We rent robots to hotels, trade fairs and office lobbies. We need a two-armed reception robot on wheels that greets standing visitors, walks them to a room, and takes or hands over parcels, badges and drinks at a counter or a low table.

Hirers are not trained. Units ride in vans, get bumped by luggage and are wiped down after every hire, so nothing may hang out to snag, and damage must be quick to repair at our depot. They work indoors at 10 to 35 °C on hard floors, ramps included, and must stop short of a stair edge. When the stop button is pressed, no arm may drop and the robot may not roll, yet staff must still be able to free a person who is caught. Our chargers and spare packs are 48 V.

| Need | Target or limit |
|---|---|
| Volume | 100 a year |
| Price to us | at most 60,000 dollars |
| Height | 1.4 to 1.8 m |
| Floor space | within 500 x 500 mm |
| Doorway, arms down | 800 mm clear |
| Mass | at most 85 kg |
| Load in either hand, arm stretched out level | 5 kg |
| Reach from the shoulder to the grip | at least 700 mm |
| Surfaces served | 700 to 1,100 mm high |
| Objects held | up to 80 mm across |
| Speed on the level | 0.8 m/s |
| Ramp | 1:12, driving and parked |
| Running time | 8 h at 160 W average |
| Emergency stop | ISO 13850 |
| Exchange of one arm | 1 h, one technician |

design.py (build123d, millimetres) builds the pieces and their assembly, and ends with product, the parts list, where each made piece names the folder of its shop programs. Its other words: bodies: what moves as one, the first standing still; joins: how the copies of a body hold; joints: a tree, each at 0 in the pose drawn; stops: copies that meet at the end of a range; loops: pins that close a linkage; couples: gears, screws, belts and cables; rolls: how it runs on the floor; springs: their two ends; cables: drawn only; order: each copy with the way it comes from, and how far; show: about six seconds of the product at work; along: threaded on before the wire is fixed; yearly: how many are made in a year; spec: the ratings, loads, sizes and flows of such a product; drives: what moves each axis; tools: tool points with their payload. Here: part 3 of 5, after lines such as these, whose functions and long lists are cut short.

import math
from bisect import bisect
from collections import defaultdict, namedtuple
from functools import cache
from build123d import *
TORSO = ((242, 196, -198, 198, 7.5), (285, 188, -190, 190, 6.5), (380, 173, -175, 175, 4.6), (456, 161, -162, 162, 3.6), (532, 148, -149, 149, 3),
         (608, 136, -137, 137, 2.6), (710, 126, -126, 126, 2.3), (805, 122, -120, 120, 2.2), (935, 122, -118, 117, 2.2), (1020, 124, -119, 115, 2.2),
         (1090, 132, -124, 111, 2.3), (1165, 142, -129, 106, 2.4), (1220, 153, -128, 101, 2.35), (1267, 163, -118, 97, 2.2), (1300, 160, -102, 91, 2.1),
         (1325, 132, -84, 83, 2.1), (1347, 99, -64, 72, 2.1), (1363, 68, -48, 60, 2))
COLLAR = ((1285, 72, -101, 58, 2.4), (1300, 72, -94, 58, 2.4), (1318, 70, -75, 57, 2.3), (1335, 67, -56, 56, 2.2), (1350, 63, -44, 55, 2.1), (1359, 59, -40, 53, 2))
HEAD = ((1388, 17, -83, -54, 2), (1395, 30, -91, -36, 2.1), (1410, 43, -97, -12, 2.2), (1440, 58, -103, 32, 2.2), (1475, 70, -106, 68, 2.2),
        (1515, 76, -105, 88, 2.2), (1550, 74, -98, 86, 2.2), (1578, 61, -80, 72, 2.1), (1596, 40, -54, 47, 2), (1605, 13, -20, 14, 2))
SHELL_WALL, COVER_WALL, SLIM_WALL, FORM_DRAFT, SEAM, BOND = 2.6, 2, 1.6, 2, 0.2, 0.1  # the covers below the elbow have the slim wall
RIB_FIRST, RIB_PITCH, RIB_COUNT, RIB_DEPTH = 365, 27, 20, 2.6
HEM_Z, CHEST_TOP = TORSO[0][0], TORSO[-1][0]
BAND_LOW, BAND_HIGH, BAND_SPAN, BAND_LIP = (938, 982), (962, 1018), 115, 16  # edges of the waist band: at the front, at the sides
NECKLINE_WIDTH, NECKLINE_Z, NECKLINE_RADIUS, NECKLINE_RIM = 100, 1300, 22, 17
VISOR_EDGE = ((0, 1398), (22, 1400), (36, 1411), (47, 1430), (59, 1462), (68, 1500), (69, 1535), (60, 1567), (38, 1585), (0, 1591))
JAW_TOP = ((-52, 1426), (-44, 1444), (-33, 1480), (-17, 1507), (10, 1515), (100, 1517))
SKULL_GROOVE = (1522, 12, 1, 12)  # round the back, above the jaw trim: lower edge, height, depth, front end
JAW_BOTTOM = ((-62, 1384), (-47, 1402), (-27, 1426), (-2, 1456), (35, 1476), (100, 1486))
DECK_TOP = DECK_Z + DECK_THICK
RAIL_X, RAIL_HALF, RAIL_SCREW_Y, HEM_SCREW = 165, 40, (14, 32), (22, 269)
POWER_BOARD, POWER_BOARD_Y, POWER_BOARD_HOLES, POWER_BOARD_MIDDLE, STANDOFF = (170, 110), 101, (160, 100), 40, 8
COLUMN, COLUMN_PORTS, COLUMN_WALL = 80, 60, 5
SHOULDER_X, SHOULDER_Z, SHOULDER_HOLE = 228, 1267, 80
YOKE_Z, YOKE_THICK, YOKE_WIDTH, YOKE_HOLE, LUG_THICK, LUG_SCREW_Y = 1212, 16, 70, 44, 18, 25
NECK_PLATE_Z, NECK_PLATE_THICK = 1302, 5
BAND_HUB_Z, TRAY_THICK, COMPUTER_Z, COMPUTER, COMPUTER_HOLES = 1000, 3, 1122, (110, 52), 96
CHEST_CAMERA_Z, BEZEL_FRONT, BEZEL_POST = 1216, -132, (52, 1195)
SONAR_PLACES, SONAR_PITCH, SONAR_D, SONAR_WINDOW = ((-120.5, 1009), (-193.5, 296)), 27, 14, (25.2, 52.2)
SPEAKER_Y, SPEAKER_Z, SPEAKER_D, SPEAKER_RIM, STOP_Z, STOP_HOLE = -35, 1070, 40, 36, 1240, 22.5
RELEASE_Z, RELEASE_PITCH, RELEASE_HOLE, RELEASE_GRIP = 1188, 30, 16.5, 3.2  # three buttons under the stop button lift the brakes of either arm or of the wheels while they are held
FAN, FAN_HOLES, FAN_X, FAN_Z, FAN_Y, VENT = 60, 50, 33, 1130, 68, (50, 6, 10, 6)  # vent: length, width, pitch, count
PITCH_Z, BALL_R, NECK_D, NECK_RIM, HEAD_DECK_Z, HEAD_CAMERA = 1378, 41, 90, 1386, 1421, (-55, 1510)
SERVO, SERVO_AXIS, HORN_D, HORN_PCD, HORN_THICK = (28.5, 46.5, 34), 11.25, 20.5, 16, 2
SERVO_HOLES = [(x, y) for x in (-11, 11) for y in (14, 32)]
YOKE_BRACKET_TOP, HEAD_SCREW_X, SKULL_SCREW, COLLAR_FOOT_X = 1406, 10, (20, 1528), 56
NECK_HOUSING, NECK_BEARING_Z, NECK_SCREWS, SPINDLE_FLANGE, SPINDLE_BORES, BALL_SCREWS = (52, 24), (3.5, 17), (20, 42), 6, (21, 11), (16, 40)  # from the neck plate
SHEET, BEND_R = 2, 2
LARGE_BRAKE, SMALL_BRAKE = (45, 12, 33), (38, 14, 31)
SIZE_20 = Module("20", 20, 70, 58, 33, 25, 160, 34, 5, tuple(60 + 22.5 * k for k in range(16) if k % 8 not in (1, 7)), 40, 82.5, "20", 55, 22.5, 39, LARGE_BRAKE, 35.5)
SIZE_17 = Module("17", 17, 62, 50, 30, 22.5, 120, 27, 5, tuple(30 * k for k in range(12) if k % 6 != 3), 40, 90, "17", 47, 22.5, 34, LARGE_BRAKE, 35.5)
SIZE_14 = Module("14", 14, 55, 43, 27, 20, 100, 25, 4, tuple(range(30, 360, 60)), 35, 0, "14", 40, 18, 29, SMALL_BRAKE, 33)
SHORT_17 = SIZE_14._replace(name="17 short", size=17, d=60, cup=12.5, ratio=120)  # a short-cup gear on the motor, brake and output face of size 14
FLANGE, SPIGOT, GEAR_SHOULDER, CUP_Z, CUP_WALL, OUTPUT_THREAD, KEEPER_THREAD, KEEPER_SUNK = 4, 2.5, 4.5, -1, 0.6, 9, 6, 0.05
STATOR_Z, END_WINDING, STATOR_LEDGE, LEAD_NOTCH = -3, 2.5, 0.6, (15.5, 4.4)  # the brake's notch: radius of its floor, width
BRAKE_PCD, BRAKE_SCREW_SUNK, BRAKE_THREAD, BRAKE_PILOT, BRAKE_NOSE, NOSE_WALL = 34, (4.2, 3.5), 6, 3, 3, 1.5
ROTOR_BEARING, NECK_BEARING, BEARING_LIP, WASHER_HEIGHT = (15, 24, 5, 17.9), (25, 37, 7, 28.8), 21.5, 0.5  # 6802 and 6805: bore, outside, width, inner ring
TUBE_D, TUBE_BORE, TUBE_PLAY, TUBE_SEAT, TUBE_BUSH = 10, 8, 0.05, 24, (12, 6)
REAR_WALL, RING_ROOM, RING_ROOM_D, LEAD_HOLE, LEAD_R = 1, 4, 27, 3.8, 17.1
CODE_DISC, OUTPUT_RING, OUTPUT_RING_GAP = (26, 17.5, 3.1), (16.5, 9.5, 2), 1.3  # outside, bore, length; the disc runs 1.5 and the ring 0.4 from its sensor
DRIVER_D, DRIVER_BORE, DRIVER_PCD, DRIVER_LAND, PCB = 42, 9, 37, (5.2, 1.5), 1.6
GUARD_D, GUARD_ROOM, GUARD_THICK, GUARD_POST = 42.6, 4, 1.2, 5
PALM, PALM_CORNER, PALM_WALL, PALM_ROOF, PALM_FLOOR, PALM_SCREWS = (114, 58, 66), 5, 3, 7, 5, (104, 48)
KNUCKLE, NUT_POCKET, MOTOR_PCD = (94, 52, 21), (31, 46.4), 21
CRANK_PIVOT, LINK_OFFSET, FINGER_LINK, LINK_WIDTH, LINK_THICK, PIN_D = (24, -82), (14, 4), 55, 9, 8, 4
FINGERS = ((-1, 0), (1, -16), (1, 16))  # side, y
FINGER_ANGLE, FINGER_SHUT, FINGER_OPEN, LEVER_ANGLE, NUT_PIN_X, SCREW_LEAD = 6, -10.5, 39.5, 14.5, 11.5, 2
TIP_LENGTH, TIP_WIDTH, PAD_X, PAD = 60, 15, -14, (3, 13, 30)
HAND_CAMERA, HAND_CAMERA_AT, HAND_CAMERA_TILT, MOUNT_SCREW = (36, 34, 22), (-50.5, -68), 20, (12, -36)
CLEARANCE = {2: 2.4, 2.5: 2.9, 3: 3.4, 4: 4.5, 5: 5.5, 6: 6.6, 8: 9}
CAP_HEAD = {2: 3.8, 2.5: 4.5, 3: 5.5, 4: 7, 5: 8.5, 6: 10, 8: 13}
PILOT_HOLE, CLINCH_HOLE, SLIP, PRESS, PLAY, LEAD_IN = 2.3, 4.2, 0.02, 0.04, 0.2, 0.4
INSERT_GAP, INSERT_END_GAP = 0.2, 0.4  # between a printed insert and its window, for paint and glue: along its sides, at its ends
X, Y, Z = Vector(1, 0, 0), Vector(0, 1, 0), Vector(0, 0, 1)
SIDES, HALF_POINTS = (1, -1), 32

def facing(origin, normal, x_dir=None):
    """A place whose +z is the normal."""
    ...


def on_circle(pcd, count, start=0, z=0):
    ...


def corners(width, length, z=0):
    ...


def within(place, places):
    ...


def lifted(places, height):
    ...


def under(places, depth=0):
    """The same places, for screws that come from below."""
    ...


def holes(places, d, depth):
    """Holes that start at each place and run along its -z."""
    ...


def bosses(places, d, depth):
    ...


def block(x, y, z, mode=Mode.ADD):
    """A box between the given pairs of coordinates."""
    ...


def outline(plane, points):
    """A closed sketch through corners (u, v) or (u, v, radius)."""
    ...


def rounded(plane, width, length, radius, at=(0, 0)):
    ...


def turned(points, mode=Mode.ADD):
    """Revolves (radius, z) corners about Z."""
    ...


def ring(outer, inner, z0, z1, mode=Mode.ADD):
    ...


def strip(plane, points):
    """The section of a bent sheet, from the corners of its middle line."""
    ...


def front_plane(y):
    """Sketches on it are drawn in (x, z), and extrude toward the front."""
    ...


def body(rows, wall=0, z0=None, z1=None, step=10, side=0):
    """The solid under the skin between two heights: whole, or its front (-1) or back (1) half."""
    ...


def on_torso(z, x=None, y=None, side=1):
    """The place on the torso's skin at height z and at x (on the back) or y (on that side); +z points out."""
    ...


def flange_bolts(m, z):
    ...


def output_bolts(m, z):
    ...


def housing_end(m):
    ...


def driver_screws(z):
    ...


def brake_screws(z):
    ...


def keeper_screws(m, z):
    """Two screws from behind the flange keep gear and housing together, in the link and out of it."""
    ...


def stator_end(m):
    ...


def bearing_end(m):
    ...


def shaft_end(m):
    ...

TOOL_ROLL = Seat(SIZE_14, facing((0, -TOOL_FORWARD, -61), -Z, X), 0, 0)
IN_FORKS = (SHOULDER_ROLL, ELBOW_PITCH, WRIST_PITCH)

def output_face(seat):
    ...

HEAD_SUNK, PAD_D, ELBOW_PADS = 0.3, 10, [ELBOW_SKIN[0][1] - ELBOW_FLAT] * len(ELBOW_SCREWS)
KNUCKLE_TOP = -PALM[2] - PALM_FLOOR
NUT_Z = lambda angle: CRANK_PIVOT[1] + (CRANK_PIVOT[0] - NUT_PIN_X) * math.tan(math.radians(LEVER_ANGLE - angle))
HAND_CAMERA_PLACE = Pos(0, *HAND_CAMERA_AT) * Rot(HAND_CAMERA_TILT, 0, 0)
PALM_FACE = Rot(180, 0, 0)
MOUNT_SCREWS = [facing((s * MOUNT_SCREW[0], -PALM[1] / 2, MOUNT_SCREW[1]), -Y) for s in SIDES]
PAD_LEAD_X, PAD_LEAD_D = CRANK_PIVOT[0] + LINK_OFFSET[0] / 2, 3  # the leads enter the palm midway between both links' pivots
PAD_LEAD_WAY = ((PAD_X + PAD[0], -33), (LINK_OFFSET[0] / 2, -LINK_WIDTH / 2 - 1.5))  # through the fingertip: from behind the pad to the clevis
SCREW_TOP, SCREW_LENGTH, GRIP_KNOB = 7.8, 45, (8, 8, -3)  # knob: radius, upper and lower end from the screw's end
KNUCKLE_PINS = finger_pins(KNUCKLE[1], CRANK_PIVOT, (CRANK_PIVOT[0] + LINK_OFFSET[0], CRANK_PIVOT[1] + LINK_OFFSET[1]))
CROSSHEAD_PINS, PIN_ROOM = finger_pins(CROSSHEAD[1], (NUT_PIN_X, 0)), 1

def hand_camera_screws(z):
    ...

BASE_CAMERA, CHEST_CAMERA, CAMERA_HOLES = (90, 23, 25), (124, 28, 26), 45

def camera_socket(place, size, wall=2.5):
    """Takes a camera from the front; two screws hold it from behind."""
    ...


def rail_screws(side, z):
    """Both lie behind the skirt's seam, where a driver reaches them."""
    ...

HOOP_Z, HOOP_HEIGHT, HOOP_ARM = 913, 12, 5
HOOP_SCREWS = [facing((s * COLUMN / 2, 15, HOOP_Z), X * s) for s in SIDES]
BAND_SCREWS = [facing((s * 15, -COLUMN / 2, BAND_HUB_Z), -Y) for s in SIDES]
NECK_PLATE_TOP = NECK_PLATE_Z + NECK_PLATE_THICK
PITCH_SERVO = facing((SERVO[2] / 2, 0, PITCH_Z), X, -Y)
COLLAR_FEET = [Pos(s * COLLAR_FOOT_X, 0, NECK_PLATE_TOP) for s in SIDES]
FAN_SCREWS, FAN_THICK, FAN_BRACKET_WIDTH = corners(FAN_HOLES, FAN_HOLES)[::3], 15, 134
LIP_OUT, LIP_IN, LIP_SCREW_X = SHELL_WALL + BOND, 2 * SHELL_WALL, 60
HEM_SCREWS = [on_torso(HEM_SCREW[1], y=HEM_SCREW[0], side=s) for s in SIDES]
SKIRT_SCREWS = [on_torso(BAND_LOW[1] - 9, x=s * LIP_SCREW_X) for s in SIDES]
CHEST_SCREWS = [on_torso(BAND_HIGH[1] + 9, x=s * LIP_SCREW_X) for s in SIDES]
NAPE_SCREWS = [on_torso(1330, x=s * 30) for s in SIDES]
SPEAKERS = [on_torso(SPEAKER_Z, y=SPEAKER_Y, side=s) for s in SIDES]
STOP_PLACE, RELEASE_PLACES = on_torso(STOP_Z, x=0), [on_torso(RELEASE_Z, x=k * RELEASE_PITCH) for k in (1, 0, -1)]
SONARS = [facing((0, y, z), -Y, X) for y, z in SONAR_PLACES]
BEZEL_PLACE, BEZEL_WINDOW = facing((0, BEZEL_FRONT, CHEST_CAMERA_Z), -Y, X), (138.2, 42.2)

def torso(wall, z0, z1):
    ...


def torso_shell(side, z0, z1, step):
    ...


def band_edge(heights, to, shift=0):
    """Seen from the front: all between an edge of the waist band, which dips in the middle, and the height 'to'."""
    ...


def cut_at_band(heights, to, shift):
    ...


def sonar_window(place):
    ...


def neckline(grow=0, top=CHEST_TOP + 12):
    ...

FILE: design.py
def bezel_window():
    return rounded(front_plane(-60), *BEZEL_WINDOW, BEZEL_WINDOW[1] / 2, (0, CHEST_CAMERA_Z))


def vent_slots():
    length, width, pitch, count = VENT
    return [rounded(front_plane(60), length, width, width / 2, (s * FAN_X, FAN_Z + pitch * (k - (count - 1) / 2))) for s in SIDES for k in range(count)]


def make_skirt_front():
    with BuildPart() as skirt:
        add(torso_shell(-1, HEM_Z - 22, BAND_LOW[1] + 4, RIB_PITCH / 5))
        extrude(band_edge(BAND_LOW, 1100, -BOND), 250, dir=-Y, mode=Mode.SUBTRACT)
        extrude(sonar_window(SONARS[1]), 200, mode=Mode.SUBTRACT)
    return skirt.part


def make_skirt_back():
    with BuildPart() as skirt:
        add(torso_shell(1, HEM_Z, BAND_LOW[1] - BOND, 15))
        holes([p * Pos(0, 0, 1) for p in HEM_SCREWS + SKIRT_SCREWS], CLEARANCE[3], 6)
    return skirt.part


def shoulder_opening():
    with BuildSketch(Plane.YZ) as opening:
        with Locations((0, SHOULDER_Z)):
            Circle(SHOULDER_HOLE / 2)
    return opening.sketch


def make_chest_front():
    with BuildPart() as chest:
        add(torso_shell(-1, BAND_HIGH[0] - 4, CHEST_TOP + 11, 8))
        extrude(band_edge(BAND_HIGH, 900, BOND), 250, dir=-Y, mode=Mode.SUBTRACT)
        for window in (neckline(), bezel_window(), sonar_window(SONARS[0])):
            extrude(window, 200, dir=-Y, mode=Mode.SUBTRACT)
        extrude(shoulder_opening(), SHOULDER_X, both=True, mode=Mode.SUBTRACT)
        holes([p * Pos(0, 0, 2) for p in SPEAKERS], SPEAKER_D, 10)
    return chest.part


def make_chest_back():
    with BuildPart() as chest:
        add(torso_shell(1, BAND_HIGH[1] + SEAM, CHEST_TOP + 6, 6))
        extrude(shoulder_opening(), SHOULDER_X, both=True, mode=Mode.SUBTRACT)
        extrude(Sketch() + vent_slots(), 100, dir=Y, mode=Mode.SUBTRACT)
        holes([STOP_PLACE * Pos(0, 0, 2)], STOP_HOLE, 8)
        holes(lifted(RELEASE_PLACES, 2), RELEASE_HOLE, 8)
        holes([p * Pos(0, 0, 1) for p in CHEST_SCREWS + NAPE_SCREWS], CLEARANCE[3], 6)
    return chest.part


def make_fan_duct():
    """Bonded behind the vents. It slides over both fans as the chest is closed, so that they blow out, and draw fresh air up the skirt from the lidar's gap.."""
    mouth, room = FAN_Y + FAN_THICK - 5, FAN + 1.2
    with BuildPart() as duct:
        extrude(rounded(front_plane(mouth), 2 * FAN_X + room + 2 * COVER_WALL, room + 2 * COVER_WALL, 6, (0, FAN_Z)), -50)
        add(torso(LIP_OUT + BOND, FAN_Z - FAN, FAN_Z + FAN), mode=Mode.INTERSECT)
        for s in SIDES:
            extrude(rounded(front_plane(mouth), room, room, 4, (s * FAN_X, FAN_Z)), -50, mode=Mode.SUBTRACT)
    return duct.part


def make_waist_band():
    """A hoop on the column: its lips carry the skirt's top and the chest's lower edge."""
    low, high, hub = BAND_LOW[0] - BAND_LIP - 4, BAND_HIGH[1] + BAND_LIP + 4, COLUMN + 2 * PLAY
    with BuildPart(mode=Mode.PRIVATE) as lips:
        add(torso(LIP_OUT, low, high))
        cut_at_band(BAND_LOW, 900, -BAND_LIP)
        cut_at_band(BAND_HIGH, 1100, BAND_LIP)
    with BuildPart(mode=Mode.PRIVATE) as room:
        add(torso(LIP_IN, low - 1, high + 1))
        block((-200, 200), (4, 28), (BAND_HUB_Z - 10, BAND_HUB_Z - 4), Mode.SUBTRACT)  # spokes
        block((-12, 12), (0, 200), (BAND_HUB_Z - 10, BAND_HUB_Z - 4), Mode.SUBTRACT)
    with BuildPart() as band:
        add(torso(0, low + 1, high - 1))
        cut_at_band(BAND_LOW, 900, 0)
        cut_at_band(BAND_HIGH, 1100, 0)
        add(lips.part)
        add(room.part, mode=Mode.SUBTRACT)
        extrude(rounded(Plane.XY.offset(BAND_HUB_Z - 10), hub + 10, hub + 10, 11), 20)
        extrude(rounded(Plane.XY.offset(BAND_HUB_Z - 10), hub, COLUMN + PLAY, 6, (0, PLAY / 2)), 20, mode=Mode.SUBTRACT)
        holes(within(Pos(0, -6), BAND_SCREWS), CLEARANCE[4], 6)
        bosses([p * Pos(0, 0, -LIP_OUT - 1) for p in SKIRT_SCREWS + CHEST_SCREWS], 8, 10)
        holes([p * Pos(0, 0, -1) for p in SKIRT_SCREWS + CHEST_SCREWS], PILOT_HOLE, 14)
    return band.part


def make_hem_rail():
    top, foot = DECK_TOP + 30, DECK_TOP + 6
    with BuildPart() as rail:
        extrude(outline(Plane.XZ, [(RAIL_X - 8, DECK_TOP), (220, DECK_TOP), (220, top), (RAIL_X + 9, top), (RAIL_X + 9, foot), (RAIL_X - 8, foot)]), RAIL_HALF, both=True)
        add(torso(LIP_OUT, HEM_Z, top + 8), mode=Mode.INTERSECT)
        holes(rail_screws(1, foot) + within(Rot(0, 0, 180), rail_screws(-1, foot)), CLEARANCE[4], 6)  # one pair for each side of the robot
        holes([on_torso(HEM_SCREW[1], y=s * HEM_SCREW[0]) for s in SIDES], PILOT_HOLE, 14)
    return rail.part


def make_skirt_hoop():
    """Bonded into the top of the skirt's front."""
    low, high, flank = HOOP_Z - HOOP_HEIGHT / 2, HOOP_Z + HOOP_HEIGHT / 2, COLUMN / 2 + BOND
    with BuildPart(mode=Mode.PRIVATE) as room:
        add(torso(LIP_OUT + 8, low - 1, high + 1))
        block((-200, 200), (-5, 200), (low - 1, high + 1))
        for s in SIDES:
            block((s * flank, s * (flank + HOOP_ARM)), (-200, 25), (low - 2, high + 2), Mode.SUBTRACT)
    with BuildPart() as hoop:
        add(torso(LIP_OUT + BOND, low, high))
        add(room.part, mode=Mode.SUBTRACT)
        holes([p * Pos(0, 0, HOOP_ARM + 1) for p in HOOP_SCREWS], CLEARANCE[4], HOOP_ARM + 1)
    return hoop.part


def make_neckline_trim():
    with BuildPart() as trim:
        add(body(TORSO, -3, 1264, CHEST_TOP - 1, 8, -1))
        extrude(neckline(NECKLINE_RIM) - neckline(), 200, dir=-Y, mode=Mode.INTERSECT)
        add(body(TORSO, -BOND, BAND_HIGH[0] - 4, CHEST_TOP + 11, 8, -1), mode=Mode.SUBTRACT)
        block((-100, 100), (-30, 10), (1200, 1400), Mode.SUBTRACT)
    return trim.part


def insert_outline(window):
    """Of an insert in a window with round ends."""
    width, height = (size - 2 * (INSERT_END_GAP if size == max(window) else INSERT_GAP) for size in window)
    return rounded(Plane.XY, width, height, min(width, height) / 2)


def make_camera_bezel():
    depth, reach = CHEST_CAMERA[2] + 3, -COLUMN / 2 - TRAY_THICK - BEZEL_FRONT
    posts = [Pos(s * BEZEL_POST[0], BEZEL_POST[1] - CHEST_CAMERA_Z, -16) for s in SIDES]
    with BuildPart() as bezel:
        extrude(insert_outline(BEZEL_WINDOW), -depth)
        fillet(bezel.edges().group_by(Axis.Z)[-1], 4)
        bosses(posts, 12, reach - 16)
        camera_socket(Pos(), CHEST_CAMERA)
        holes([p * Pos(0, 0, 16 - reach) * Rot(180, 0, 0) for p in posts], PILOT_HOLE, 12)
    return bezel.part


def sonar_places():
    return [Pos(0, s * SONAR_PITCH / 2) for s in SIDES]


def make_sonar_pod():
    with BuildPart() as pod:
        extrude(insert_outline(SONAR_WINDOW), -16)
        fillet(pod.edges().group_by(Axis.Z)[-1], 2)
        holes(sonar_places(), SONAR_D + 2 * BOND, 13)
        holes(sonar_places(), 6, 16)
    return pod.part


def make_sonar():
    with BuildPart() as sonar:
        turned([(0, -1), (5.5, -1), (5.5, -0.5), (SONAR_D / 2, -0.5), (SONAR_D / 2, -13), (0, -13)])
    return sonar.part


def make_speaker_cap():
    r, seat = SPEAKER_D / 2 - INSERT_GAP, SPEAKER_RIM / 2 + BOND
    with BuildPart() as cap:
        turned([(0, 1), (r, 1, 1.2), (r, -12), (seat, -12), (seat, -3), (seat - 1.2, -3), (seat - 1.2, -1), (0, -1)])
        holes(on_circle(28, 20, 0, 1) + on_circle(20, 14, 0, 1), 2.4, 2)
    return cap.part


def make_speaker():
    with BuildPart() as speaker:
        turned([(0, -7), (6, -7), (16, -3), (SPEAKER_RIM / 2, -3), (SPEAKER_RIM / 2, -8), (11, -11), (11, -18), (0, -18)])
    return speaker.part


def make_stop_button():
    with BuildPart() as button:
        turned([(0, 24), (20, 22, 5), (20, 13), (9, 11), (9, 6), (14.5, 6), (14.5, 0), (11, 0), (11, -16), (0, -16)])
    return button.part


def make_stop_contacts():
    with BuildPart() as contacts:
        ring(29, 22, -12, 0)
        block((-15, 15), (-20, 20), (-12, -40))
        holes([Pos()], 22, 15)
    return contacts.part


# ---------------------------------------------------------------- neck and head

def make_collar():
    with BuildPart(mode=Mode.PRIVATE) as room:
        add(body(COLLAR, SHELL_WALL, COLLAR[0][0] - 1, COLLAR[-1][0] - SHELL_WALL, 8))
        for s in SIDES:
            block((s * (COLLAR_FOOT_X - 5), s * 90), (-6, 6), (NECK_PLATE_TOP - 5, NECK_PLATE_TOP + 14), Mode.SUBTRACT)
    with BuildPart() as collar:
        add(body(COLLAR, step=8))
        bosses([p * Pos(0, 0, -LIP_OUT - 0.1) for p in NAPE_SCREWS], 9, 32)
        add(room.part, mode=Mode.SUBTRACT)
        block((-100, 100), (-LUG_SCREW_Y - 9, 100), (1200, NECK_PLATE_TOP), Mode.SUBTRACT)
        with Locations((0, 0, PITCH_Z)):
            Sphere(BALL_R + 6, rotation=(0, 0, 45), mode=Mode.SUBTRACT)
        holes(within(Rot(180, 0, 0), within(Pos(0, 0, -2 * NECK_PLATE_TOP), COLLAR_FEET)), PILOT_HOLE, 11)
        holes([Pos(0, 0, PITCH_Z)], 2 * BALL_R + 3, 50)  # goes on over the ball
        holes(NAPE_SCREWS, PILOT_HOLE, 14)
    return collar.part


def horn_screws(z):
    return on_circle(HORN_PCD, 4, 45, z)


SERVO_SIDE_HOLES = [facing((s * SERVO[0] / 2, 26, -SERVO[2] / 2), X * s) for s in SIDES]
SPINDLE_TOP, SPINDLE_SEAT, HORN_GRIP = NECK_HOUSING[1] + 1 + SPINDLE_FLANGE, HORN_THICK - NECK_PLATE_THICK, 4.2
BALL_FLOOR, BALL_GRIP, BALL_CABLE, SERVO_GRIP = NECK_PLATE_TOP + SPINDLE_TOP, 6.5, (18, 24), 4


def make_servo_case():
    width, length, height = SERVO
    with BuildPart() as case:
        extrude(rounded(Plane.XY, width, length, 3, (0, length / 2 - SERVO_AXIS)), -height)
        holes([Pos()], 6.1, height)
        holes([Pos(x, y) for x, y in SERVO_HOLES] + SERVO_SIDE_HOLES, 2.5, 6)
    return case.part


def make_servo_horn():
    """The output horn and the idler opposite it."""
    far = -SERVO[2]
    with BuildPart() as horn:
        turned([(0, HORN_THICK), (HORN_D / 2, HORN_THICK), (HORN_D / 2, 0.1), (3, 0.1), (3, far - 0.1), (HORN_D / 2, far - 0.1), (HORN_D / 2, far - HORN_THICK), (0, far - HORN_THICK)])
        holes(horn_screws(HORN_THICK) + horn_screws(far), 2, HORN_THICK)
    return horn.part


def neck_housing_section():
    (d, top), (lower, upper), seat, width = NECK_HOUSING, NECK_BEARING_Z, NECK_BEARING[1] / 2 + SLIP, NECK_BEARING[2]
    return [(seat + 2, 0), (d / 2 - 0.3, 0), (d / 2, 0.3), (d / 2, top - 0.3), (d / 2 - 0.3, top), (seat + 0.3, top), (seat, top - 0.3), (seat, upper), (seat - 1.5, upper),
            (seat - 1.5, lower + width), (seat, lower + width), (seat, lower + 0.3), (seat + 0.3, lower), (seat + 2, lower)]


def make_neck_housing():
    """Its two bearings carry the head, so that the yaw servo only turns it."""
    with BuildPart() as housing:
        turned(neck_housing_section())
        holes(under(corners(*NECK_SCREWS)), 3, 9.5)
    return housing.part


def spindle_section():
    (d, top), journal, (hollow, bore), end = NECK_HOUSING, NECK_BEARING[0] / 2 - SLIP, SPINDLE_BORES, SPINDLE_SEAT - 1
    return [(bore / 2, SPINDLE_SEAT), (HORN_D / 2 + 0.05, SPINDLE_SEAT), (HORN_D / 2 + 0.05, end), (journal - 0.4, end), (journal, end + 0.4), (journal, top), (journal + 1.5, top), (journal + 1.5, top + 1),
            (d / 2, top + 1), (d / 2, SPINDLE_TOP - 0.3), (d / 2 - 0.3, SPINDLE_TOP), (hollow / 2, SPINDLE_TOP), (hollow / 2, SPINDLE_SEAT + HORN_GRIP), (bore / 2, SPINDLE_SEAT + HORN_GRIP)]


def make_neck_spindle():
    with BuildPart() as spindle:
        turned(spindle_section())
        holes(horn_screws(SPINDLE_SEAT + HORN_GRIP), CLEARANCE[2], HORN_GRIP)
        holes(corners(*BALL_SCREWS, SPINDLE_TOP), 3, SPINDLE_FLANGE)
    return spindle.part


def make_neck_ball():
    """Stands on the neck spindle and holds the pitch servo in its socket."""
    socket, rim = PITCH_Z + SERVO_AXIS - SERVO[1], PITCH_Z - 18
    with BuildPart(mode=Mode.PRIVATE) as room:
        with Locations((0, 0, PITCH_Z)):
            Sphere(BALL_R - 2.5, rotation=(0, 0, 45))
        block((-50, 50), (-50, 50), (1300, rim), Mode.SUBTRACT)
    with BuildPart() as ball:
        with Locations((0, 0, PITCH_Z)):
            Sphere(BALL_R, rotation=(0, 0, 45))
        bosses([Pos(0, 0, rim)], NECK_HOUSING[0], rim - BALL_FLOOR)
        block((-50, 50), (-50, 50), (1300, BALL_FLOOR), Mode.SUBTRACT)
        add(room.part, mode=Mode.SUBTRACT)
        extrude(outline(Plane.YZ, [(-50, PITCH_Z + 11), (50, PITCH_Z + 29), (50, PITCH_Z + 50), (-50, PITCH_Z + 50)]), 50, both=True, mode=Mode.SUBTRACT)
        fillet(ball.faces().filter_by(GeomType.PLANE).sort_by(Axis.Z)[-1].inner_wires()[0].edges(), 0.8)  # the mouth's sharp lip
        block((-SERVO[2] / 2 - PLAY, SERVO[2] / 2 + PLAY), (-SERVO[0] / 2 - BOND, SERVO[0] / 2 + BOND), (socket - PLAY, rim), Mode.SUBTRACT)
        holes(corners(*BALL_SCREWS, rim), CLEARANCE[3], rim - BALL_FLOOR)
        holes(corners(*BALL_SCREWS, rim), CAP_HEAD[3] + 0.7, rim - BALL_FLOOR - BALL_GRIP)
        holes([Pos(*BALL_CABLE, rim)], 9, rim - BALL_FLOOR)
        holes([PITCH_SERVO * p * Pos(0, 0, 30) for p in SERVO_SIDE_HOLES], CLEARANCE[2.5], 30)
        holes([PITCH_SERVO * p * Pos(0, 0, 30) for p in SERVO_SIDE_HOLES], 5.5, 30 - SERVO_GRIP)
    return ball.part


NECK_BRACKET_WIDTH = 24
BRACKET_FACES = [facing((s * (SERVO[2] / 2 + HORN_THICK + SHEET), 0, PITCH_Z), X * s, Y) for s in SIDES]
BRACKET_NUTS = [Pos(s * HEAD_SCREW_X, 0, YOKE_BRACKET_TOP) for s in SIDES]
HEAD_SCREWS = [Pos(s * HEAD_SCREW_X, 0, HEAD_DECK_Z + 4) for s in SIDES]


def neck_bracket_line():
    x, top, low = SERVO[2] / 2 + HORN_THICK + SHEET / 2, YOKE_BRACKET_TOP - SHEET / 2, PITCH_Z - 11
    return [(-x, low), (-x, top), (x, top), (x, low)]


def make_neck_bracket():
    with BuildPart() as bracket:
        extrude(strip(Plane.XZ, neck_bracket_line()), NECK_BRACKET_WIDTH / 2, both=True)
        holes([f * p for f in BRACKET_FACES for p in horn_screws(0)], CLEARANCE[2], SHEET)
        holes(BRACKET_NUTS, CLINCH_HOLE, SHEET)
    return bracket.part


def head_frame_line():
    foot, y = HEAD_DECK_Z + 4 + SHEET / 2, HEAD_CAMERA[0] + SHEET / 2
    return [(10, foot), (y, foot), (y, HEAD_CAMERA[1] + 12)]


HEAD_FRAME_WIDTH = 58
HEAD_CAMERA_BACK = facing((0, *HEAD_CAMERA), Y, X)


def make_head_frame():
    with BuildPart() as frame:
        extrude(strip(Plane.YZ, head_frame_line()), HEAD_FRAME_WIDTH / 2, both=True)
        holes(within(Pos(0, 0, SHEET), HEAD_SCREWS) + [HEAD_CAMERA_BACK * Pos(s * CAMERA_HOLES / 2, 0, SHEET) for s in SIDES], CLEARANCE[3], SHEET)
        holes([HEAD_CAMERA_BACK * Pos(0, 0, SHEET)], 12, SHEET)
    return frame.part


def head_body(wall):
    return body(HEAD, wall, HEAD[0][0] + wall, HEAD[-1][0] - wall, 8)


@cache
def head_shell():
    return head_body(0) - head_body(SHELL_WALL)


def visor_edge(grow=0):
    middle = (VISOR_EDGE[0][1] + VISOR_EDGE[-1][1]) / 2
    half = [(x * (1 + grow / 60), z + grow * (z - middle) / 90) for x, z in VISOR_EDGE]
    with BuildSketch(Plane.XZ) as edge:
        with BuildLine():
            Spline(*half, *[(-x, z) for x, z in half[-2:0:-1]], periodic=True)
        make_face()
    return edge.sketch


def visor_room(grow):
    with BuildPart(mode=Mode.PRIVATE) as room:
        extrude(visor_edge(grow), 130, dir=-Y)
        extrude(outline(Plane.YZ, [(-68, 1380), (-8, 1510), (-8, 1620), (10, 1620), (10, 1380)]), 100, both=True, mode=Mode.SUBTRACT)
    return room.part


def beside_jaw(line, to, shift, mode):
    """Keeps or removes all between a line of the jaw, seen from the side, and the height 'to'."""
    (y0, z0), *turns, (y1, z1) = [(y, z + shift) for y, z in line]
    start = [(-130, z0), (y0, z0)]
    extrude(outline(Plane.YZ, [*start, *[(y, z, 20) for y, z in turns], (y1, z1), (y1, to), (-130, to)]), 100, both=True, mode=mode)


def make_visor():
    with BuildPart() as visor:
        add(head_shell())
        add(visor_room(0), mode=Mode.INTERSECT)
    return visor.part


def make_jaw():
    with BuildPart() as jaw:
        add(head_shell())
        beside_jaw(JAW_TOP, 1700, -BOND, Mode.SUBTRACT)
        beside_jaw(JAW_BOTTOM, 1300, BOND, Mode.SUBTRACT)
        add(visor_room(BOND), mode=Mode.SUBTRACT)
    return jaw.part


SKULL_PILLAR, VISOR_GAP = (46, 56), 0.4  # the skull slides on behind the visor
SKULL_SCREWS = [facing((s * SKULL_SCREW[0], SKULL_PILLAR[1] + 4, SKULL_SCREW[1]), Y) for s in SIDES]


MICROPHONES, MICROPHONE_Z, SOUND_PORT_D = (40, 16, 4), 1597, 2.5
SOUND_PORTS = [Pos(x, 0, HEAD[-1][0] + 1) for x in (-15, -5, 5, 15)]


def make_skull():
    with BuildPart(mode=Mode.PRIVATE) as room:
        add(head_body(SHELL_WALL))
        holes([p * Pos(0, 0, 40) for p in SKULL_SCREWS], 11, 44 - BOND)
        block((-21, 21), (-9, 9), (MICROPHONE_Z, HEAD[-1][0]), Mode.SUBTRACT)
    with BuildPart(mode=Mode.PRIVATE) as groove:
        low, height, depth, front = SKULL_GROOVE
        extrude(rounded(Plane.YZ, 200, height, height / 2, (front + 100, low + height / 2)), 100, both=True)
        add(head_body(depth), mode=Mode.SUBTRACT)
    with BuildPart() as skull:
        add(head_body(0))
        add(groove.part, mode=Mode.SUBTRACT)
        add(room.part, mode=Mode.SUBTRACT)
        beside_jaw(JAW_TOP, 1300, 0, Mode.SUBTRACT)
        add(visor_room(VISOR_GAP), mode=Mode.SUBTRACT)
        holes(SKULL_SCREWS, CLEARANCE[3], 4)
        holes([p * Pos(0, 0, 40) for p in SKULL_SCREWS], 7, 40)
        holes(SOUND_PORTS, SOUND_PORT_D, HEAD[-1][0] + 2 - MICROPHONE_Z)
    return skull.part


def make_neck_cover():
    """Neck and nape in one, with the deck that carries the head."""
    top = 1470
    with BuildPart(mode=Mode.PRIVATE) as room:
        add(head_body(SHELL_WALL))
        bosses([Pos(0, 0, top) * Rot(0, 0, 100)], NECK_D - 2 * SHELL_WALL, top - NECK_RIM + 1)
    with BuildPart(mode=Mode.PRIVATE) as pillars:
        for s in SIDES:
            block((s * (SKULL_SCREW[0] - 5), s * (SKULL_SCREW[0] + 5)), SKULL_PILLAR, (1440, SKULL_SCREW[1] + 6))
        add(head_body(1.2), mode=Mode.INTERSECT)
    with BuildPart() as neck:
        add(head_body(0))
        bosses([Pos(0, 0, top) * Rot(0, 0, 100)], NECK_D, top - NECK_RIM)
        add(room.part, mode=Mode.SUBTRACT)
        beside_jaw(JAW_BOTTOM, 1700, 0, Mode.SUBTRACT)
        add(pillars.part)
        extrude(outline(Plane.XY.offset(HEAD_DECK_Z), [(-34, -20), (34, -20), (43.5, 0), (41, 15), (-41, 15), (-43.5, 0)]), 4)
        block((-15, 15), (-6, 6), (YOKE_BRACKET_TOP, HEAD_DECK_Z))
        holes(HEAD_SCREWS, CLEARANCE[3], 20)
        holes([p * Pos(0, 0, -4) for p in SKULL_SCREWS], PILOT_HOLE, 10)
    return neck.part


def make_box(length, width, height):
    with BuildPart() as box:
        extrude(rounded(Plane.XY, length, width, 1), height)
    return box.part


def make_hand_camera():
    width, depth, height = HAND_CAMERA
    with BuildPart() as camera:
        extrude(rounded(Plane.XY, width, depth, 5), -height)
        holes([facing((s * 9, 0, -height), -Z) for s in SIDES], 8, 0.6)
        holes(within(HAND_CAMERA_PLACE.inverse(), hand_camera_screws(0)), 3, 6)
    return camera.part


# ---------------------------------------------------------------- standard parts

def socket(d, top, depth):
    extrude(outline(Plane.XY.offset(top), [tuple(p.position)[:2] for p in on_circle(0.92 * d, 6)]), -depth, mode=Mode.SUBTRACT)


def shank(d, length):
    return [(0, -length), (0.38 * d, -length), (d / 2, 0.12 * d - length)]


def make_cap_screw(d, length):
    r = CAP_HEAD[d] / 2
    with BuildPart() as screw:
        turned([*shank(d, length), (d / 2, 0), (r, 0), (r, 0.9 * d), (r - 0.1 * d, d), (0, d)])
        socket(d, d, 0.55 * d)
    return screw.part

def make_button_screw(d, length):
    with BuildPart() as screw:
        turned([*shank(d, length), (d / 2, 0), (0.95 * d, 0), (0.95 * d, 0.12 * d), (0.75 * d, 0.38 * d), (0.45 * d, 0.55 * d), (0, 0.55 * d)])
        socket(0.8 * d, 0.55 * d, 0.35 * d)
    return screw.part


def make_sunk_screw(d, length):
    with BuildPart() as screw:
        turned([*shank(d, length), (d / 2, -0.62 * d), (1.12 * d, 0), (0, 0)])
        socket(0.8 * d, 0, 0.44 * d)
    return screw.part


def make_tapping_screw(d, length):
    with BuildPart() as screw:
        turned([(0, -length), (0.1 * d, -length), (d / 2, 0.8 * d - length), (d / 2, 0), (0.95 * d, 0), (0.95 * d, 0.48 * d), (0.62 * d, 0.83 * d), (0, 0.83 * d)])
        block((-0.5 * d, 0.5 * d), (-0.3, 0.3), (0.4 * d, d), Mode.SUBTRACT)
        block((-0.3, 0.3), (-0.5 * d, 0.5 * d), (0.4 * d, d), Mode.SUBTRACT)
    return screw.part


def make_set_screw(d, length):
    with BuildPart() as screw:
        turned([*shank(d, length), (d / 2, 0), (0, 0)])
        socket(0.6 * d, 0, 0.5 * d)
    return screw.part


def make_dowel(d, length):
    r, c = d / 2, d / 10
    with BuildPart() as pin:
        turned([(0, 0), (r - c, 0), (r, c), (r, length - c), (r - c, length), (0, length)])
    return pin.part


def make_clinch_nut():
    with BuildPart() as nut:
        ring(6.3, 3, 0, 1.5)
        ring(CLINCH_HOLE, 3, -0.9, 0)
    return nut.part


def make_standoff():
    with BuildPart() as standoff:
        extrude(outline(Plane.XY, [tuple(p.position)[:2] for p in on_circle(6.3, 6)]), STANDOFF)
        bosses([Pos()], 3, 6)
        holes([Pos(0, 0, STANDOFF)], 3, 6)
    return standoff.part


# ---------------------------------------------------------------- putting it together

PLACES, BODIES, STANDARD = defaultdict(list), defaultdict(list, base=[]), {}
JOINS, JOINTS, STOPS, SPRINGS, LOOPS, COUPLES, DRIVES, TOOLS, CABLES, WHEELS = ([] for _ in range(10))
NORMS = {"Cap screw": "ISO4762 M", "Button screw": "ISO7380 M", "Countersunk screw": "ISO10642 M", "Set screw": "ISO4026 M", "Tapping screw": "TAPPING ", "Dowel pin": "ISO2338 "}
HANDS = {1: "left", -1: "right"}


def xyz(v):
    return [round(c, 4) for c in (v.position if isinstance(v, Location) else v)]


def heading(place, way=Z):
    return (place * Pos(way)).position - place.position


class Bench:
    """A sub-assembly: its copies, in the order in which they go together."""

    def __init__(self, name, frame=Pos(), body="base"):
        self.name, self.frame, self.body, self.steps = name, frame, body, []

    def copy(self, piece, place, body):
        PLACES[piece].append(self.frame * place)
        BODIES[body or self.body].append(f"{piece}-{len(PLACES[piece])}")
        return BODIES[body or self.body][-1]

    def step(self, copies, way, travel):
        self.steps.append({"put": copies, "from": xyz(heading(self.frame, way)), "travel": travel} if self.steps else {"put": copies})
        return copies

    def put(self, piece, place=Pos(), way=Z, travel=60, body=None, **joins):
        name = self.step([self.copy(piece, place, body)], way, travel)[0]
        JOINS.extend([name, other, how] for how, others in joins.items() for other in ([others] if isinstance(others, str) else others))
        return name

    def unit(self, parts, way=Z, travel=60):
        """The parts of one bought unit: (piece, place, body)."""
        return self.step([self.copy(*part) for part in parts], way, travel)

    def fasten(self, kind, d, length, places, body=None, **joins):
        piece = f"{kind} {'M' * NORMS[kind].endswith('M')}{d}x{length}"
        STANDARD[piece] = f"{NORMS[kind]}{d}x{length}"
        if joins:
            return [self.put(piece, p, heading(p), length + 4, body, **joins) for p in places]
        ways = defaultdict(list)
        for p in places:
            ways[tuple(xyz(heading(p)))].append(self.copy(piece, p, body))
        return [name for way, copies in ways.items() for name in self.step(copies, Vector(way), length + 4)]

    def take(self, bench, way=Z, travel=80, then=None):
        """Fits a sub-assembly; 'then' is a second move, further out."""
        way = heading(self.frame, way)
        moves = {"path": [xyz(way * travel), xyz(heading(self.frame, then))]} if then else {"from": xyz(way), "travel": travel}
        self.steps += [{"group": bench.name, "steps": bench.steps}, {"put": ["@" + bench.name], **moves}]


def joint(name, on, moves, place, limits=None, kind="hinge", **more):
    JOINTS.append({"name": name, "type": kind, "on": on, "moves": moves, "at": xyz(place), "axis": xyz(heading(place)), **({"range": list(limits)} if limits else {}), **more})


def drive(name, by, rated, peak, speed, brake=False):
    DRIVES.append({"joint": name, "by": list(by), "rated": rated, "peak": peak, "speed": speed, "brake": brake})


def via(body, frame, *points, radius=None):
    return [(body, (frame * Pos(p)).position, radius) for p in points]


def cable(d, *runs, finish="black rubber", bend=4):
    """A cable along straight legs. Where there is room, each corner is rounded to its own radius, or to so many diameters."""
    stations = [s for run in runs for s in run]
    legs = [b[1] - a[1] for a, b in zip(stations, stations[1:])]
    wants = [0] + [(s[2] or bend * d) * math.tan(math.radians(a.get_angle(b)) / 2) for s, a, b in zip(stations[1:], legs, legs[1:])] + [0]
    through = [(*stations[0][:2], legs[0])]
    for k, (body, corner, _) in enumerate(stations[1:-1], 1):
        cut = wants[k] * min(1, *(0.96 * legs[i].length / (wants[i] + wants[i + 1] + 1e-9) for i in (k - 1, k)))
        through += [(body, corner - legs[k - 1].normalized() * cut, legs[k - 1]), (body, corner + legs[k].normalized() * cut, legs[k])][cut < 0.3:]
    through.append((*stations[-1][:2], legs[-1]))
    CABLES.append({"d": d, "finish": finish, "through": [[body, xyz(p), xyz(way.normalized())] for body, p, way in through]})


# ---------------------------------------------------------------- the arms

# One arm holds its payload at full reach with 64 N m at the shoulder. With its casters swivelled the worst way, the base bears 110 N m forward with one hand laden, and 94 sideways or backward
# (116 backward with trailing casters); no caster lifts backward under 90. For a margin against slopes and knocks, the controller keeps both arms together under 65 N m forward
# and 40 sideways or backward, and drives at 0.3 m/s while they are out, and at no more than 0.5 m/s down a ramp.
PAYLOAD = 5
ARM_AXES = ("shoulder pitch", "shoulder roll", "arm twist", "elbow", "forearm twist", "wrist pitch", "tool roll")
# N m rated and peak, degrees a second. Rated is motor x ratio x 0.7 (0.75 in the full-length size 17, 0.65 in the short one), within the gears' mean torques of 64, 51, 27 and 14; peak is the driver's current limit,
# within their 120, 70, 37 and 36. The gears are the catalogue's cup sets, 70, 60, 60 and 50 across, in slim cases made to order.
RATINGS = {SIZE_20: (64, 100, 120), SIZE_17: (40, 60, 150), SHORT_17: (17.5, 28, 180), SIZE_14: (14, 28, 180)}
PLUG_ANGLE, PLUG_MOUTH, PLUG_HEIGHT, LANE_ANGLE, LANE_HEIGHT = 240, 10.5, 2, 120, 2.8  # on the driver board, which the trunk crosses in its lane
# The trunk's loose cores lie side by side: place in the lane, diameter, colour. They are plus, minus, the CAN and brake pairs, and the hand camera's coax
CORES = ((-2.8, 2.2, "red plastic"), (-0.6, 2.2, "black plastic"), (1.5, 2, "orange plastic"), (3.2, 1.4, "black rubber"))
TAP_D, TAP_LANE, CORE_BEND, LOOP_PITCH = 1.4, 5, 3, 9.6


def arm_plug(side):
    """Where an arm's trunk is plugged to the loom: it lies on the yoke."""
    return [(side * x, 12 * side, YOKE_Z + YOKE_THICK + 3) for x in (45, 55)]


def service_loop(near, far, frame, r, lead, quarters, o, held):
    """Loose coils down the frame's z, which wind up or open by half a turn as a joint turns 170 degrees. They begin on the axis; so many corners stay with the near body."""
    ring = [xyz(on_circle(2 * math.sqrt(2) * r, 1, 45 + 90 * k, o - lead - LOOP_PITCH * k / 4)[0]) for k in range(quarters)]
    return [s for k, corner in enumerate(ring) for s in via(near if k < held else far, frame, corner, radius=r if 1 < k < quarters - 1 else None)]


def board_place(m):
    return Pos(0, 0, housing_end(m)) * Rot(180, 0, 0)


def joint_module(name, seat, frame, fixed, out_frame, output):
    """One cartridge: brake, housing, motor, gear, encoders and driver."""
    m, rotor, size = seat.module, name + " rotor", seat.module.name
    bench, length, brake = Bench(name + " module", frame * seat.at * Rot(0, 0, seat.turn), fixed), *(("Long", "Brake") if m.brake == LARGE_BRAKE else ("Short", "Wrist brake"))
    clock, rear, end = bench.frame.inverse() * out_frame * seat.at * Rot(0, 0, seat.clock), bearing_end(m), housing_end(m)
    bench.unit([(f"{brake} body", Pos(0, 0, -m.wall), fixed), (f"{brake} disc", Pos(0, 0, -m.wall), rotor)])
    _, rear_ring = bench.unit([("Bearing outer ring", Pos(0, 0, rear), fixed), ("Bearing inner ring", Pos(0, 0, rear), rotor)], -Z, 10)
    bench.put("Wave washer", Pos(0, 0, -m.wall), -Z, 5)
    housing = bench.put(f"Housing {size}", Pos(), -Z, 45)
    bench.fasten("Cap screw", 2, 6, brake_screws(end + BRAKE_SCREW_SUNK[1]))
    cable(1, via(fixed, bench.frame, (LEAD_R, -1.3, 2 - m.wall), (LEAD_R, -1.3, end - PCB)), finish="blue plastic")
    stator = bench.put(f"Stator {m.motor}", glue=housing)
    cable(2.6, via(fixed, bench.frame, (LEAD_R, 0.5, stator_end(m) - END_WINDING), (LEAD_R, 0.5, end - PCB)), finish="red plastic")
    spindle = Bench(name + " spindle", bench.frame, rotor)
    shaft = spindle.put(f"{length} rotor shaft", press=rear_ring)
    magnets = spindle.put(f"Magnet ring {m.motor}", glue=shaft)
    spindle.put("Tube bush", Pos(0, 0, shaft_end(m)), -Z, 10, press=shaft)
    bench.take(spindle)
    wave, _, flexspline = bench.unit([(f"Wave generator {size}", Pos(), rotor), (f"Circular spline {size}", Pos(), fixed), (f"Flexspline {size}", clock, output)], Z, 20)
    JOINS.append([wave, shaft, "glue"])  # retaining compound; the flat carries the torque
    bench.fasten("Countersunk screw", 2, 8, keeper_screws(m, KEEPER_SUNK - FLANGE))  # they squeeze the wave washer before anything is bonded behind the bearing
    tube = bench.put(f"{length} cable tube", Pos(0, 0, TUBE_SEAT), -Z, 70, output, glue=flexspline)
    bench.put("Motor encoder ring", Pos(0, 0, rear), -Z, 12, rotor, glue=shaft)
    bench.put("Output encoder ring", Pos(0, 0, end + OUTPUT_RING_GAP), -Z, 12, output, glue=tube)
    bench.put("Driver board", board_place(m), -Z, 10)
    if seat in IN_FORKS:
        bench.put("Cable guard", board_place(m) * Pos(0, 0, PCB), -Z, 10)
        bench.fasten("Countersunk screw", 2, 10, driver_screws(end - PCB - GUARD_ROOM - GUARD_THICK))
    else:
        bench.fasten("Cap screw", 2, 6, driver_screws(end - PCB))
    joint(rotor, fixed, rotor, bench.frame)
    COUPLES.append({"follows": rotor, "drive": name, "ratio": -m.ratio, "between": [wave, flexspline], "unit": True})
    drive(name, (stator, magnets), *RATINGS[m], brake=True)
    return bench


def seat_module(link, name, seat, frame, fixed, out_frame, output):
    """Slides a cartridge into its link and screws it down; gives the place of its driver board."""
    module, m = joint_module(name, seat, frame, fixed, out_frame, output), seat.module
    at = link.frame.inverse() * module.frame
    link.take(module, heading(at), 45)
    link.fasten("Cap screw", 3, m.bolt_length, within(at, flange_bolts(m, m.gear - GEAR_SHOULDER)), fixed)
    return module.frame * board_place(m)


def output_screws(bench, seat, frame, grip, body):
    m = seat.module
    bench.fasten("Cap screw", m.screw, min(n for n in (10, 12, 16) if n >= grip + 1.2 * m.screw), within(bench.frame.inverse() * frame * output_face(seat), output_bolts(m, grip)), body)


def cover(bench, piece, place, screws, gaps, body, way=X):
    """A half shell and its countersunk screws; gaps are the heights of its pads."""
    at = bench.frame.inverse() * place
    bench.put(piece, at, heading(at, way), 55, body)
    for screw, gap in zip(screws, gaps):
        bench.fasten("Countersunk screw", 3, min(n for n in (8, 10, 20) if n >= gap + 5), [at * screw * Pos(0, 0, gap - HEAD_SUNK)], body)


def gripper(arm, hand, frame):
    palm, nut, screw = (f"{hand} {part}" for part in ("hand", "crosshead", "lead screw"))
    bench, nut_z, to_y = Bench(f"{hand} fingers", frame, palm), NUT_Z(FINGER_ANGLE), Rot(90, 0, 0)
    knuckle = bench.put("Knuckle block")
    motor, spindle = bench.unit([("Gripper motor", Pos(0, 0, -PALM[2]), palm), ("Lead screw", Pos(0, 0, -PALM[2]), screw)])
    bench.fasten("Countersunk screw", 3, 10, under(on_circle(MOTOR_PCD, 2, 90, KNUCKLE_TOP)))
    carrier = Bench(nut, frame * Pos(0, 0, nut_z), nut)
    crosshead = carrier.put("Crosshead")
    lead_nut = carrier.put("Lead nut", Pos(), -Z, 15, press=crosshead)
    for mouth, length in CROSSHEAD_PINS:
        carrier.fasten("Dowel pin", PIN_D, length, lifted([mouth], -length), press=crosshead)
    bench.take(carrier, -Z, 30)
    bench.put("Grip knob", Pos(0, 0, SCREW_TOP - SCREW_LENGTH - PALM[2]), -Z, 20, screw, glue=spindle)  # retaining compound
    for k, (side, y) in enumerate(FINGERS, 1):
        crank, link, tip = (f"{hand} {part} {k}" for part in ("crank", "link", "fingertip"))
        finger = Bench(f"{hand} finger {k}", frame * Pos(0, y) * Rot(0, 0, 90 - 90 * side) * Pos(CRANK_PIVOT[0], 0, CRANK_PIVOT[1]) * to_y, tip)
        swung, offset = Rot(0, 0, FINGER_ANGLE), Pos(*LINK_OFFSET)
        end = Pos((swung * Pos(0, -FINGER_LINK)).position)
        fingertip = finger.put("Fingertip", end)
        finger.put("Touch pad", end * Pos(PAD_X, PAD[2] / 2 - TIP_LENGTH + 1) * Rot(0, 90, 0), -X, 10, glue=fingertip)
        finger.put("Finger crank", swung, Y, 15, crank)
        finger.put("Finger link", offset * swung, Y, 15, link)
        finger.fasten("Dowel pin", PIN_D, 14, [end * p * Pos(0, 0, -7) for p in (Pos(), offset)], press=fingertip)
        bench.take(finger, heading(bench.frame.inverse() * finger.frame * Rot(0, 0, FINGER_ANGLE - LEVER_ANGLE), X), 45)
        limits = (FINGER_SHUT - FINGER_ANGLE, FINGER_OPEN - FINGER_ANGLE)
        joint(crank, palm, crank, finger.frame, limits)
        joint(link, palm, link, finger.frame * offset, limits)
        joint(tip, crank, tip, finger.frame * end, (-limits[1], -limits[0]))
        LOOPS.append({"between": [tip, link], "at": xyz(finger.frame * end * offset), "axis": xyz(heading(finger.frame))})
        LOOPS.append({"type": "slot", "between": [crank, nut], "at": xyz(frame * Pos(side * NUT_PIN_X, y, nut_z)), "axis": xyz(heading(finger.frame)),
                      "along": xyz(heading(finger.frame * Rot(0, 0, FINGER_ANGLE - LEVER_ANGLE), X))})
        middle, sunk = (LINK_OFFSET[0] / 2, LINK_OFFSET[1] / 2, 0), 0.8 - LINK_WIDTH / 2
        cable(0.8, via(tip, finger.frame * end, *[(*p, 0) for p in PAD_LEAD_WAY], middle), via(link, finger.frame * offset * swung, (sunk, 9 - FINGER_LINK, 0), (sunk, -9, 0)),
              via(palm, frame, (side * PAD_LEAD_X, y, CRANK_PIVOT[1] + middle[1]), (side * PAD_LEAD_X, y, -58), (side * 14, y / 30, -50)), finish="white plastic")
    for mouth, length in KNUCKLE_PINS:
        bench.fasten("Dowel pin", PIN_D, length, lifted([mouth], -length), press=knuckle)
    at = arm.frame.inverse() * frame
    name = arm.put("Palm", at, -Z, 20, palm)
    output_screws(arm, TOOL_ROLL, frame * (output_face(TOOL_ROLL) * PALM_FACE).inverse(), PALM_ROOF, palm)
    arm.take(bench, -Z, 50)
    arm.fasten("Cap screw", 3, 12, within(at, under(corners(*PALM_SCREWS, KNUCKLE_TOP))), palm)
    eye = Bench(f"{hand} hand camera", frame, palm)
    eye.put("Hand camera mount")
    eye.put("Hand camera", HAND_CAMERA_PLACE, -heading(HAND_CAMERA_PLACE), 30)
    eye.fasten("Cap screw", 3, 8, hand_camera_screws(4))
    arm.take(eye, -Y, 20)
    arm.fasten("Button screw", 3, 8, within(at, lifted(MOUNT_SCREWS, 4)), palm)
    joint(f"{hand} grip", palm, nut, frame * Pos(0, 0, nut_z) * PALM_FACE, (nut_z - NUT_Z(FINGER_SHUT), nut_z - NUT_Z(FINGER_OPEN)), "slide")
    joint(screw, palm, screw, frame)
    COUPLES.append({"follows": screw, "drive": f"{hand} grip", "ratio": 360 / SCREW_LEAD, "between": [spindle, lead_nut], "unit": True})
    drive(f"{hand} grip", (motor, spindle), 600, 900, 10)
    TOOLS.append({"on": name, "at": xyz(frame * Pos(0, 0, CRANK_PIVOT[1] - FINGER_LINK - TIP_LENGTH + PAD[2] / 2)), "payload_kg": PAYLOAD})


def tap(body, board, m, flank):
    """From its splice, which is tied to the housing's flank or the cup's wall, along the trunk's lane to the driver's plug."""
    lane, plug, height = board * Rot(0, 0, LANE_ANGLE), board * Rot(0, 0, PLUG_ANGLE), PCB + GUARD_ROOM - TAP_D / 2 - 0.1
    edge = math.sqrt((m.body / 2 + (TAP_D if flank else -TAP_D) / 2) ** 2 - TAP_LANE ** 2)
    splice = [(edge, TAP_LANE, -12), (edge + 1.5, TAP_LANE, height)] if flank else [(edge, TAP_LANE, height)]
    cable(TAP_D, via(body, lane, *splice), via(body, plug, (TAP_LANE, 0, height), (PLUG_MOUTH, 0, PCB + PLUG_HEIGHT / 2)), finish="orange plastic", bend=CORE_BEND)


def behind(body, board, frame, offset, height=LANE_HEIGHT):
    """Where a cable turns into a module's bore, behind its driver."""
    return [(body, (board * Pos(0, 0, PCB + height)).position + heading(frame, Vector(offset)), None)]
